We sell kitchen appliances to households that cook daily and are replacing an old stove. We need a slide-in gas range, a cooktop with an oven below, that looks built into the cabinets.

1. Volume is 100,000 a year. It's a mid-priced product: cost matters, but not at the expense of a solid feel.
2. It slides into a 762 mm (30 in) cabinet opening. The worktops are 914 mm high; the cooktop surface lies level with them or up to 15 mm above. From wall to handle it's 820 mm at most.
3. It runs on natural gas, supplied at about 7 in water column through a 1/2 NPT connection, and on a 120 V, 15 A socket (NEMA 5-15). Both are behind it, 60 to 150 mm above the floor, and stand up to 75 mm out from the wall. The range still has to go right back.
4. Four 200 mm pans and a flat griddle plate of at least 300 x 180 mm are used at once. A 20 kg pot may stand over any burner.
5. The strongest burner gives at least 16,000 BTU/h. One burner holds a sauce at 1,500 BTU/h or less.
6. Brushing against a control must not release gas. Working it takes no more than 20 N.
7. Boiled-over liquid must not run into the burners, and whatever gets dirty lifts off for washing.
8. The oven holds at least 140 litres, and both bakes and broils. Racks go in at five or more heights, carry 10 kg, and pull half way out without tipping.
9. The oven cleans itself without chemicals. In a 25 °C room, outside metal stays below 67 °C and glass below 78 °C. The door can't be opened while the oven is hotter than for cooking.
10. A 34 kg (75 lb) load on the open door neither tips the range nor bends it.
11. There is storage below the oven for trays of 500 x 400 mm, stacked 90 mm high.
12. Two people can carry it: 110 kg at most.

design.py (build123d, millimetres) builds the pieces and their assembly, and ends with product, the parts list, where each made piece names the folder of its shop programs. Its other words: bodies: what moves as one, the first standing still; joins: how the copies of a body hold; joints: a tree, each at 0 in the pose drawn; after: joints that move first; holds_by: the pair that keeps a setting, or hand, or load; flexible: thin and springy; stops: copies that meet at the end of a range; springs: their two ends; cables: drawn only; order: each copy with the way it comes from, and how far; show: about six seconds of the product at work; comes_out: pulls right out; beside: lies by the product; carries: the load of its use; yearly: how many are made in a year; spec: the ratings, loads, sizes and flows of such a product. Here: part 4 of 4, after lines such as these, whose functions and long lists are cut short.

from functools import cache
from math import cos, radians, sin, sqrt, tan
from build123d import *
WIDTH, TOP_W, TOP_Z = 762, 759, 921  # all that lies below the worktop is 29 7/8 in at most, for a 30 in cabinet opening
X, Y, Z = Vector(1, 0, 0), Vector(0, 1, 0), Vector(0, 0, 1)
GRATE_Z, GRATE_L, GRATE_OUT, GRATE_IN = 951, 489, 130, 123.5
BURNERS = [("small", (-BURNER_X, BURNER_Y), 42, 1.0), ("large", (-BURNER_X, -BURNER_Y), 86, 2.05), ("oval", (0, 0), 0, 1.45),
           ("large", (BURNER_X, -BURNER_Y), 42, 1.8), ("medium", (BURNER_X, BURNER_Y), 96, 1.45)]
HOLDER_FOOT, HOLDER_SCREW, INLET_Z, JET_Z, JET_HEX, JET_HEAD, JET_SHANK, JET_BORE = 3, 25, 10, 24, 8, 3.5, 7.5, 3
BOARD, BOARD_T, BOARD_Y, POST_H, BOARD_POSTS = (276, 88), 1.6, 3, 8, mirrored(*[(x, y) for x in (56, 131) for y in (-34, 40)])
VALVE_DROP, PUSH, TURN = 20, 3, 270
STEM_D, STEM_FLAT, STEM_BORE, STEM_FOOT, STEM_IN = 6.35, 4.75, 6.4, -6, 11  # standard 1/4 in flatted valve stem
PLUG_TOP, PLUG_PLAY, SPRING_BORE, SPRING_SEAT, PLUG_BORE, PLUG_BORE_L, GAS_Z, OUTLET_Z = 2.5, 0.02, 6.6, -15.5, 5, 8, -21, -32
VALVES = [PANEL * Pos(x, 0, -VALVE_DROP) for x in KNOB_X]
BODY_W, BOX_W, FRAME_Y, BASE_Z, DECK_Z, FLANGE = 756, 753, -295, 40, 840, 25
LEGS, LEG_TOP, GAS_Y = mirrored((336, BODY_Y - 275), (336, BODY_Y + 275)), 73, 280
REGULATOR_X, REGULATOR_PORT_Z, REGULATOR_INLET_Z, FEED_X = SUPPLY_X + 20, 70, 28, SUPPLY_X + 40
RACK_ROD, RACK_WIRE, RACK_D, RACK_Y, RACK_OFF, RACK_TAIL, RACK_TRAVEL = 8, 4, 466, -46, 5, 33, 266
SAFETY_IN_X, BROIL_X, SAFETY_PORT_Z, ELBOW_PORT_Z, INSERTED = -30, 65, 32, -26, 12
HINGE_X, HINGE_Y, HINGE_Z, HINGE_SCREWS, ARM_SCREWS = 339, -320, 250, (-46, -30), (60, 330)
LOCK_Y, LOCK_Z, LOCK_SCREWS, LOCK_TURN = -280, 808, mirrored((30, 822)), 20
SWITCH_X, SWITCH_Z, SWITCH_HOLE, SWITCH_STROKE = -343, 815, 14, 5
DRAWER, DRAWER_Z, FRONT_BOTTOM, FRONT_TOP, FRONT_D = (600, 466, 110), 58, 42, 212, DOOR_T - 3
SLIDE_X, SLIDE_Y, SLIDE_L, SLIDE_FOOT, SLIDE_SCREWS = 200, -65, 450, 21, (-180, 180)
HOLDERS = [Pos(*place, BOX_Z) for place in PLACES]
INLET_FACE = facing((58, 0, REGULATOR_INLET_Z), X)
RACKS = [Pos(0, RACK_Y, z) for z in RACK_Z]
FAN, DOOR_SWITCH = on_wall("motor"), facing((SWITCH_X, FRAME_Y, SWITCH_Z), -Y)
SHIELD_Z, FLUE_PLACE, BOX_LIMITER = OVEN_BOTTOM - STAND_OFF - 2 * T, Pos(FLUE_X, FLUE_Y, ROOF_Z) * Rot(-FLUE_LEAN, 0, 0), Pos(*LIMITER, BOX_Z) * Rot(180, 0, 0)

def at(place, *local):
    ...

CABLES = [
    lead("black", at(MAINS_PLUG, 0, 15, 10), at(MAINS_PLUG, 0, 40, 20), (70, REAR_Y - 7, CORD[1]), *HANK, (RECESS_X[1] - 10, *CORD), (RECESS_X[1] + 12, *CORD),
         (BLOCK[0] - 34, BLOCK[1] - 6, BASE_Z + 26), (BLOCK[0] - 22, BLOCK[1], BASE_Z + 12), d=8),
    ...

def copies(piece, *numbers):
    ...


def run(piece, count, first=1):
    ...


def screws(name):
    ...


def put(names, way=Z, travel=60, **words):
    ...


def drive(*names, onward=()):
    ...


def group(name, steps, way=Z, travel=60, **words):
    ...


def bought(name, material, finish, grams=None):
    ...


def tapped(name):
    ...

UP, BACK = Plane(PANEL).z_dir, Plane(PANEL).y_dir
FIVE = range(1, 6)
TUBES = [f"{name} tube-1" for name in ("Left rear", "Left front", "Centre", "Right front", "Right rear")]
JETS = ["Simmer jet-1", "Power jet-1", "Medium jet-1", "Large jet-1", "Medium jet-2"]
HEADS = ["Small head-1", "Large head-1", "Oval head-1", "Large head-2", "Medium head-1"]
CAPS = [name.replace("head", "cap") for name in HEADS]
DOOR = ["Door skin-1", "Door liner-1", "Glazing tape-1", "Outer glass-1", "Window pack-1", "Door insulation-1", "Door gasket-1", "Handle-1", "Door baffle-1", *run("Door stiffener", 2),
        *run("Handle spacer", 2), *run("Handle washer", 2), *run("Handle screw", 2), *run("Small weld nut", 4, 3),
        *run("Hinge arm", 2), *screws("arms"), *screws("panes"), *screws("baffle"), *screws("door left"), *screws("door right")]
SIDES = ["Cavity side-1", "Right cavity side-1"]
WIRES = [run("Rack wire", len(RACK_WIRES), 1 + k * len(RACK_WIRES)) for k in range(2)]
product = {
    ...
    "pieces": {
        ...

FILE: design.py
        "Outer glass": bought("toughened tinted glass 520 x 320 x 4", "glass", "#1c1c20 glass", 1660),
        "Window pack": bought("oven window pack, three low-e panes in a steel frame", "glass", "clear", 3500) | tapped("panes"),
    },

    "bodies": {
        "frame": ["Base-1"], "door": DOOR, "hook": ["Lock hook-1"], "plunger": ["Door switch plunger-1"], "fan": ["Fan rotor-1", "Impeller-1", "Fan nut-1"],
        "drawer": ["Drawer pan-1", "Drawer front-1", "Drawer liner-1", "Drawer pull-1", "Drawer insulation-1", *run("Slide runner", 2),
                   *screws("pan"), *screws("pan front"), *screws("drawer left"), *screws("drawer right")],
        **{f"rack {k + 1}": [f"Rack frame-{k + 1}", f"Rack bar-{k + 1}", *WIRES[k]] for k in range(2)},
        **{f"plug {n}": [f"Valve plug-{n}", f"Spark switch cam-{n}"] for n in FIVE},  # the stem turns both and slides in both; they don't touch each other
        **{f"stem {n}": [f"Valve stem-{n}", f"Stem pin-{n}", f"Knob-{n}", f"Knob clip-{n}"] for n in FIVE},
    },
    "joins": [
        # spot and projection welds; the flue, the burner pan and the brackets that shut tubes have a seam
        *[["Base-1", nut, "weld"] for nut in run("Weld nut", 4)],
        *[[nut, piece, "weld"] for piece, nut in zip(["Top-1"] * 2 + ["Door liner-1"] * 4, run("Small weld nut", 6))],
        *[["Cavity-1", other, "weld"] for other in ("Burner pan-1", "Front frame-1", "Flue-1", *SIDES, *run("Cavity stay", 2))],
        *[["Burner pan-1", other, "weld"] for other in ("Front frame-1", *SIDES)],
        *[["Front frame-1", other, "weld"] for other in SIDES],
        *[[f"Bracket-{k + 1}", other, "weld"] for k, other in enumerate(["Manifold-1"] * 2 + ["Control panel-1"] * 2 + run("Oven burner", 2))],
        *[[f"Rack {piece}-{k + 1}", wire, "weld"] for k in range(2) for piece in ("frame", "bar") for wire in WIRES[k]],
        *[[f"Rack frame-{n}", f"Rack bar-{n}", "weld"] for n in (1, 2)],
        ["Burner box-1", "Air duct-1", "weld"], ["Burner box-1", "Partition-1", "weld"],
        ["Oven floor-1", "Flame spreader-1", "weld"], ["Oven burner-2", "Broil reflector-1", "weld"], ["Top-1", "Earth tab-1", "weld"], ["Bracket-3", "Earth tab-2", "weld"],
        ["Manifold-1", "Supply pipe-1", "solder"],  # silver brazed by torch
        ["Control board-1", "Display-1", "solder"],  # by four pins, which are left undrawn
        # compression sleeves, which a nut closes on the tube and which can be undone
        *[[TUBES[k // 2], f"Tube nut-{k + 1}", "crimp"] for k in range(10)],
        *[[pipe + "-1", unit + "-1", "crimp"] for pipe, unit in (("Supply pipe", "Regulator"), ("Oven feed pipe", "Regulator"), ("Oven feed pipe", "Safety valve"),
                                                                 ("Broil pipe", "Safety valve"), ("Broil pipe", "Broil jet elbow"))],
        # the clip holds in the knob by its barbs, and the pin is captive in the valve as well
        *[[f"{a}-{n}", f"{b}-{n}", how] for n in FIVE for a, b, how in (
            ("Valve stem", "Stem pin", "press"), ("Valve body", "Bypass pin", "press"), ("Knob", "Knob clip", "press"), ("Valve stem", "Knob clip", "clamp"), ("Electrode", "Electrode clip", "clamp"))],
        *[["Control panel-1", post, "press"] for post in run("Board post", len(BOARD_POSTS))], ["Base-1", "Earth stud-1", "press"],  # self-clinching
        *[[f"Grate-{k // 4 + 1}", f"Grate foot-{k + 1}", "press"] for k in range(8)],
        *[[loose, "Top-1", "rests"] for loose in run("Grate foot", 8) + HEADS], ["Griddle-1", "Top-1", "rests"], *[[cap, head, "rests"] for cap, head in zip(CAPS, HEADS)],
        ["Oven floor-1", "Burner pan-1", "rests"], ["Insulation-1", "Cavity-1", "rests"], ["Bottom insulation-1", "Heat shield-1", "rests"],
        ["Keypad-1", "Control panel-1", "glue"], ["Keypad overlay-1", "Keypad-1", "glue"],
        ["Glazing tape-1", "Door skin-1", "glue"], ["Glazing tape-1", "Outer glass-1", "glue"],
        ["Door gasket-1", "Door liner-1", "snap"], ["Cord bushing-1", "Back recess-1", "snap"], ["Door switch-1", "Front frame-1", "snap"], ["Drawer pull-1", "Drawer front-1", "snap"],
    ],
    "joints": [
        *[joint for n, v in zip(FIVE, VALVES) for joint in (
            {"name": f"knob {n}", "type": "hinge", "on": "frame", "moves": f"plug {n}", "at": v.position, "axis": UP, "range": [0, TURN], "after": {f"push {n}": PUSH},
             "holds_by": [f"Valve plug-{n}", f"Valve body-{n}"]},
            {"name": f"push {n}", "type": "slide", "on": f"plug {n}", "moves": f"stem {n}", "at": v.position, "axis": -UP, "range": [0, PUSH]})],
        {"name": "door", "type": "hinge", "on": "frame", "moves": "door", "at": [0, HINGE_Y, HINGE_Z], "axis": X, "range": [0, 90], "holds_by": ["Hinge arm-1", "Hinge body-1"]},
        {"name": "lock", "type": "hinge", "on": "frame", "moves": "hook", "at": [0, LOCK_Y, LOCK_Z], "axis": Z, "range": [0, LOCK_TURN], "holds_by": ["Lock hook-1", "Door lock-1"]},
        # its own spring sends the plunger out within the door's first degree
        {"name": "door switch", "type": "slide", "on": "frame", "moves": "plunger", "at": DOOR_SWITCH.position, "axis": -Y, "range": [0, SWITCH_STROKE], "after": {"door": 90}},
        {"name": "fan", "type": "hinge", "on": "frame", "moves": "fan", "at": FAN.position, "axis": Y},
        {"name": "drawer", "type": "slide", "on": "frame", "moves": "drawer", "at": [0, SLIDE_Y, DRAWER_Z], "axis": -Y, "range": [0, SLIDE_L], "comes_out": True},
        # a rack slides as far as its stop; it comes out only when its front is lifted there
        *[{"name": f"rack {k + 1}", "type": "slide", "on": "frame", "moves": f"rack {k + 1}", "at": rack.position, "axis": -Y, "range": [0, RACK_TRAVEL], "after": {"door": 90}}
          for k, rack in enumerate(RACKS)],
    ],
    "stops": [{"joint": "door", "at": 90, "between": ["Hinge arm-1", "Hinge body-1"]},
              *[{"joint": f"rack {n}", "at": RACK_TRAVEL, "between": [f"Rack frame-{n}", SIDES[0]]} for n in (1, 2)],
              *[{"joint": f"{joint} {n}", "at": end, "between": [f"Stem pin-{n}", f"{piece}-{n}"]} for n in FIVE
                for joint, end, piece in (("knob", 0, "Valve cover"), ("knob", TURN, "Valve cover"), ("push", 0, "Valve cover"), ("push", PUSH, "Valve plug"))]],
    "springs": [{"copy": f"Valve spring-{n}", "from": [f"plug {n}", at(v, 0, 0, SPRING_SEAT)], "to": [f"stem {n}", at(v, 0, 0, STEM_FOOT)]} for n, v in zip(FIVE, VALVES)],
    "cables": CABLES,  # a lead that ends on a bought unit's case goes to its insulated terminal, which is left undrawn
    "order": [
        {"put": ["Base-1"]}, put(run("Weld nut", 4)), put("Earth stud-1", -Z), put("Earth washer-1"), put("Ring terminal-1"), put("Earth nut-1"),
        put(run("Leg", 4), -Z, 100), put(run("Slide rail", 2)), *drive("slides"), put(run("Side", 2)),
        *drive("left", onward=[X * 100]), *drive("right", onward=[X * -100]),
        put(["Regulator-1", "Terminal block-1"]), *drive("base units"), put("Back recess-1", Z, 100), *drive("recess"),
        *group("oven", [
            {"put": ["Cavity-1"]}, put("Burner pan-1", -Z), put(SIDES[0], -X), put(SIDES[1], X), put("Front frame-1", -Y), put(run("Cavity stay", 2), Y), put("Flue-1"),
            # the weldment is enamelled here
            put(run("Stand-off", 6), Y), *drive("motor posts", "elbow posts", onward=[Y * -560]),
            put(run("Stand-off", 4, 7), -Z), *drive("safety valve posts", "pan posts", onward=[Z * 100, Y * -560]),
            put("Side insulation-1", -X), put("Side insulation-2", X), put("Rear insulation-1", Y, 120), put("Insulation-1", path=[Z * 35, Y * 24, Z * 620]),
            *group("shield", [{"put": ["Heat shield-1"]}, put("Bottom insulation-1")], -Z, 140), *drive("shield"),
            put("Hinge post-1", -X), put("Hinge post-2", X), *drive("posts")], -Y, 700), *drive("frame"),
        put(["Oven lamp-1", "Oven sensor-1", *run("Oven thermostat", 2)], Y, 240), *drive("wall units", onward=[Y * -560]), put(["Fan motor-1", "Fan rotor-1"], Y, 130), *drive("motor"),
        put("Igniter-1", path=[Y * -20, Z * 100, Y * -560]), *drive("bake igniter", onward=[Z * 100, Y * -560]), put("Igniter-2", -Y, 560), *drive("broil igniter", onward=[Y * -560]),
        put("Impeller-1", -Y, 560), put("Fan nut-1", -Y, 560), put("Fan cover-1", -Y, 560), *drive("fan cover"),
        put(["Door lock-1", "Lock hook-1"], Y, 660), *drive("lock"), put(["Door switch-1", "Door switch plunger-1"], -Y),
        put("Safety valve-1", Y, 120), *drive("safety valve"),
        put("Broil pipe-1", path=[Z * (INSERTED + 2), Y * 70]), put("Broil jet elbow-1", path=[Z * (INSERTED + 2), Y * 120]), *drive("elbow"),
        *group("bake burner", [{"put": ["Oven burner-1"]}, put("Bracket-5", -Y), put("Air shutter-1", Y), put("Shutter screw-1")], path=[Y * -28, Z * 100, Y * -560]),
        *group("broil burner", [{"put": ["Oven burner-2"]}, put("Bracket-6", -Y), put("Broil reflector-1"), put("Air shutter-2", Y), put("Shutter screw-2", -Z)],
               path=[Y * -62, Z * -60, Y * -560]),
        *drive("bake", onward=[Z * 100, Y * -200]), *drive("broil", onward=[Z * -60, Y * -200]), put("Oven feed pipe-1", path=[Z * 90, Y * 70]),
        *group("burner box", [{"put": ["Burner box-1"]}, put("Air duct-1", -Z), put("Partition-1"),
                              # the box is powder coated here
                              put("Cooling blower-1", -Z, 80), *drive("blower"), put("Thermal limiter-1"), *drive("limiter"),
                              put(run("Grommet", 2)), put("Grommet-3", Y), put("Spark module-1"), *drive("module")], Z, 160), *drive("box"),
        put("Flue insulation-1", Plane(FLUE_PLACE).z_dir, 200),
        *group("manifold", [
            {"put": ["Manifold-1"]}, put("Bracket-1", -X), put("Bracket-2", X), put("Supply pipe-1", BACK),
            *[step for n in FIVE for step in group(f"valve {n}", [
                {"put": [f"Valve body-{n}"]}, put(f"Bypass pin-{n}", BACK),
                *group(f"low flame {n}", [{"put": [f"Low-flame screw-{n}"]}, put(f"Screw seal-{n}", UP)], UP), put(f"Valve plug-{n}", UP), put(f"Valve spring-{n}", UP),
                *group(f"stem {n}", [{"put": [f"Valve stem-{n}"]}, put(f"Stem pin-{n}", BACK)], UP), put(f"Valve cover-{n}", UP),
                put([f"Spark switch-{n}", f"Spark switch cam-{n}"], UP), put(run("Cover screw", 2, 2 * n - 1), UP), put(f"Valve seal-{n}", -BACK)], BACK)],
            put(run("Valve strap", 5), -BACK), put(run("Strap screw", 10), -BACK)], Z, 850), *drive("manifold"),
        *[step for k, name in enumerate(TUBES) for step in group(f"tube {k + 1}", [
            {"put": [name]}, put(f"Tube nut-{2 * k + 1}", -BACK, 25), put(f"Tube nut-{2 * k + 2}", Y, 25)], path=[BACK * 18, Z * 100])],
        put(run("Jet holder", 5), path=[Y * 18, Z * 100]), *drive("holders"), put(JETS, Z, 100),
        *group("top", [{"put": ["Top-1"]}, put(run("Small weld nut", 2), path=[Y * -5, Z * -40]), put("Earth tab-1", -Z), put(run("Electrode", 5)), put(run("Electrode clip", 5), -Z)]), put(run("Seat screw", 10)), put(HEADS),
        *group("panel", [{"put": ["Control panel-1"]}, put(copies("Bracket", 3, 4), -Z), put("Earth tab-2", path=[Y * 30, Z * -60]), put(run("Board post", len(BOARD_POSTS)), UP),
                         *group("board", [{"put": ["Control board-1"]}, put("Display-1", UP)], -UP, 90), put(run("Board screw", len(BOARD_POSTS)), -UP, 90), put("Keypad-1", UP), put("Keypad overlay-1", UP)], Z, 100), *drive("panel"),
        put("Back-1", Y), *drive("back"), put("Cord bushing-1", path=[X * -20, Y * 90]), put("Mains plug-1", Y), put("Vent trim-1"), *drive("trim"), put(CAPS),
        *[step for n in FIVE for step in group(f"knob {n}", [{"put": [f"Knob-{n}"]}, put(f"Knob clip-{n}", -UP)], UP)],
        *group("oven floor", [{"put": ["Oven floor-1"]}, put("Flame spreader-1", -Z, 80)], path=[Z * 90, Y * -600]),
        *[step for k in range(2) for step in group(f"rack {k + 1}", [{"put": [f"Rack frame-{k + 1}"]}, put(f"Rack bar-{k + 1}"), put(WIRES[k], path=[Y * -15, Z * 40])], -Y, 600)],
        *group("door", [
            {"put": ["Door skin-1"]}, put(run("Handle spacer", 2), -Y), put("Handle-1", -Y), put(run("Door stiffener", 2), Y), put(run("Handle washer", 2), Y),
            put(run("Handle screw", 2), Y), put("Glazing tape-1", Y), put("Outer glass-1", Y),
            *group("liner", [{"put": ["Door liner-1"]}, put(run("Small weld nut", 2, 3), X, 20), put(run("Small weld nut", 2, 5), -X, 20), put("Window pack-1", -Y), *drive("panes"),
                             put(run("Hinge arm", 2) + run("Hinge body", 2), -Y, 220), *drive("arms"), put("Door gasket-1", Y),
                             put("Door insulation-1", -Y), put("Door baffle-1", -Y), *drive("baffle")], Y), *drive("door left", "door right")], -Y, 260), *drive("hinges"),
        *group("drawer", [{"put": ["Drawer front-1"]}, put("Drawer pull-1", -Y), put("Drawer insulation-1", Y), put("Drawer liner-1", Y), *drive("drawer left", "drawer right"),
                          put("Drawer pan-1", Y), *drive("pan front"), put(run("Slide runner", 2), -Z), *drive("pan")], -Y, 600),
        *[step for k in range(2) for step in group(f"grate {k + 1}", [{"put": [f"Grate-{k + 1}"]}, put(run("Grate foot", 4, 1 + 4 * k), -Z)])], put("Griddle-1"),
        put("Anti-tip bracket-1", Y, 100),
    ],
    "show": [{"move": {"push 2": PUSH, "push 4": PUSH}, "seconds": 0.4}, {"move": {"knob 2": 90, "knob 4": 90}, "seconds": 0.8}, {"light": True, "seconds": 0.5},
             {"move": {"knob 2": 240, "knob 4": 160}, "seconds": 1}, {"move": {"fan": -1080}, "seconds": 0.3},
             {"move": {"door": 90, "door switch": SWITCH_STROKE}, "seconds": 1.3}, {"move": {"rack 1": RACK_TRAVEL}, "seconds": 0.9},
             {"move": {"rack 1": 0}, "seconds": 0.6}, {"move": {"door": 0, "door switch": 0, "drawer": 250}, "seconds": 1.2}],
    "carries": [{"on": ["Grate-1"], "newtons": 250}, {"on": ["Grate-2"], "newtons": 250}, {"on": WIRES[0], "newtons": 110}],
    "beside": ["Anti-tip bracket-1"],  # screwed to the floor by the installer

    "spec": {
        "size": [WIDTH, 745, GRATE_Z], "volts": 120, "watts": 500, "mates": [["Regulator-1", "1/2 NPT"]],
        "hot": {**dict.fromkeys(CAPS, 400), **dict.fromkeys(run("Oven burner", 2), 450), "Cavity-1": 450, "Burner pan-1": 450, "Burner box-1": 70},  # the oven while it cleans itself; the box where the blower cools it
        "flows": [{"of": "gas", "bar": 0.0125, "in": at(Pos(REGULATOR_X, GAS_Y, BASE_Z) * INLET_FACE, 0, 0, -16), "out": at(HOLDERS[1], 0, 0, JET_Z + JET_HEAD - 0.5),
                   "open": {"push 2": PUSH, "knob 2": 90}, "shut": {"knob 2": 0}, "bore": BURNERS[1][3]}],
        "loads": [{"on": "Handle-1", "newtons": 150, "way": -Y}, {"on": "Handle-1", "newtons": 200, "way": -Z}, {"on": "Griddle-1", "newtons": 100, "way": -Z}],
        "work": [{"drive": "push 2", "by": "finger", "out": "push 2", "travel": PUSH}],
    },
}
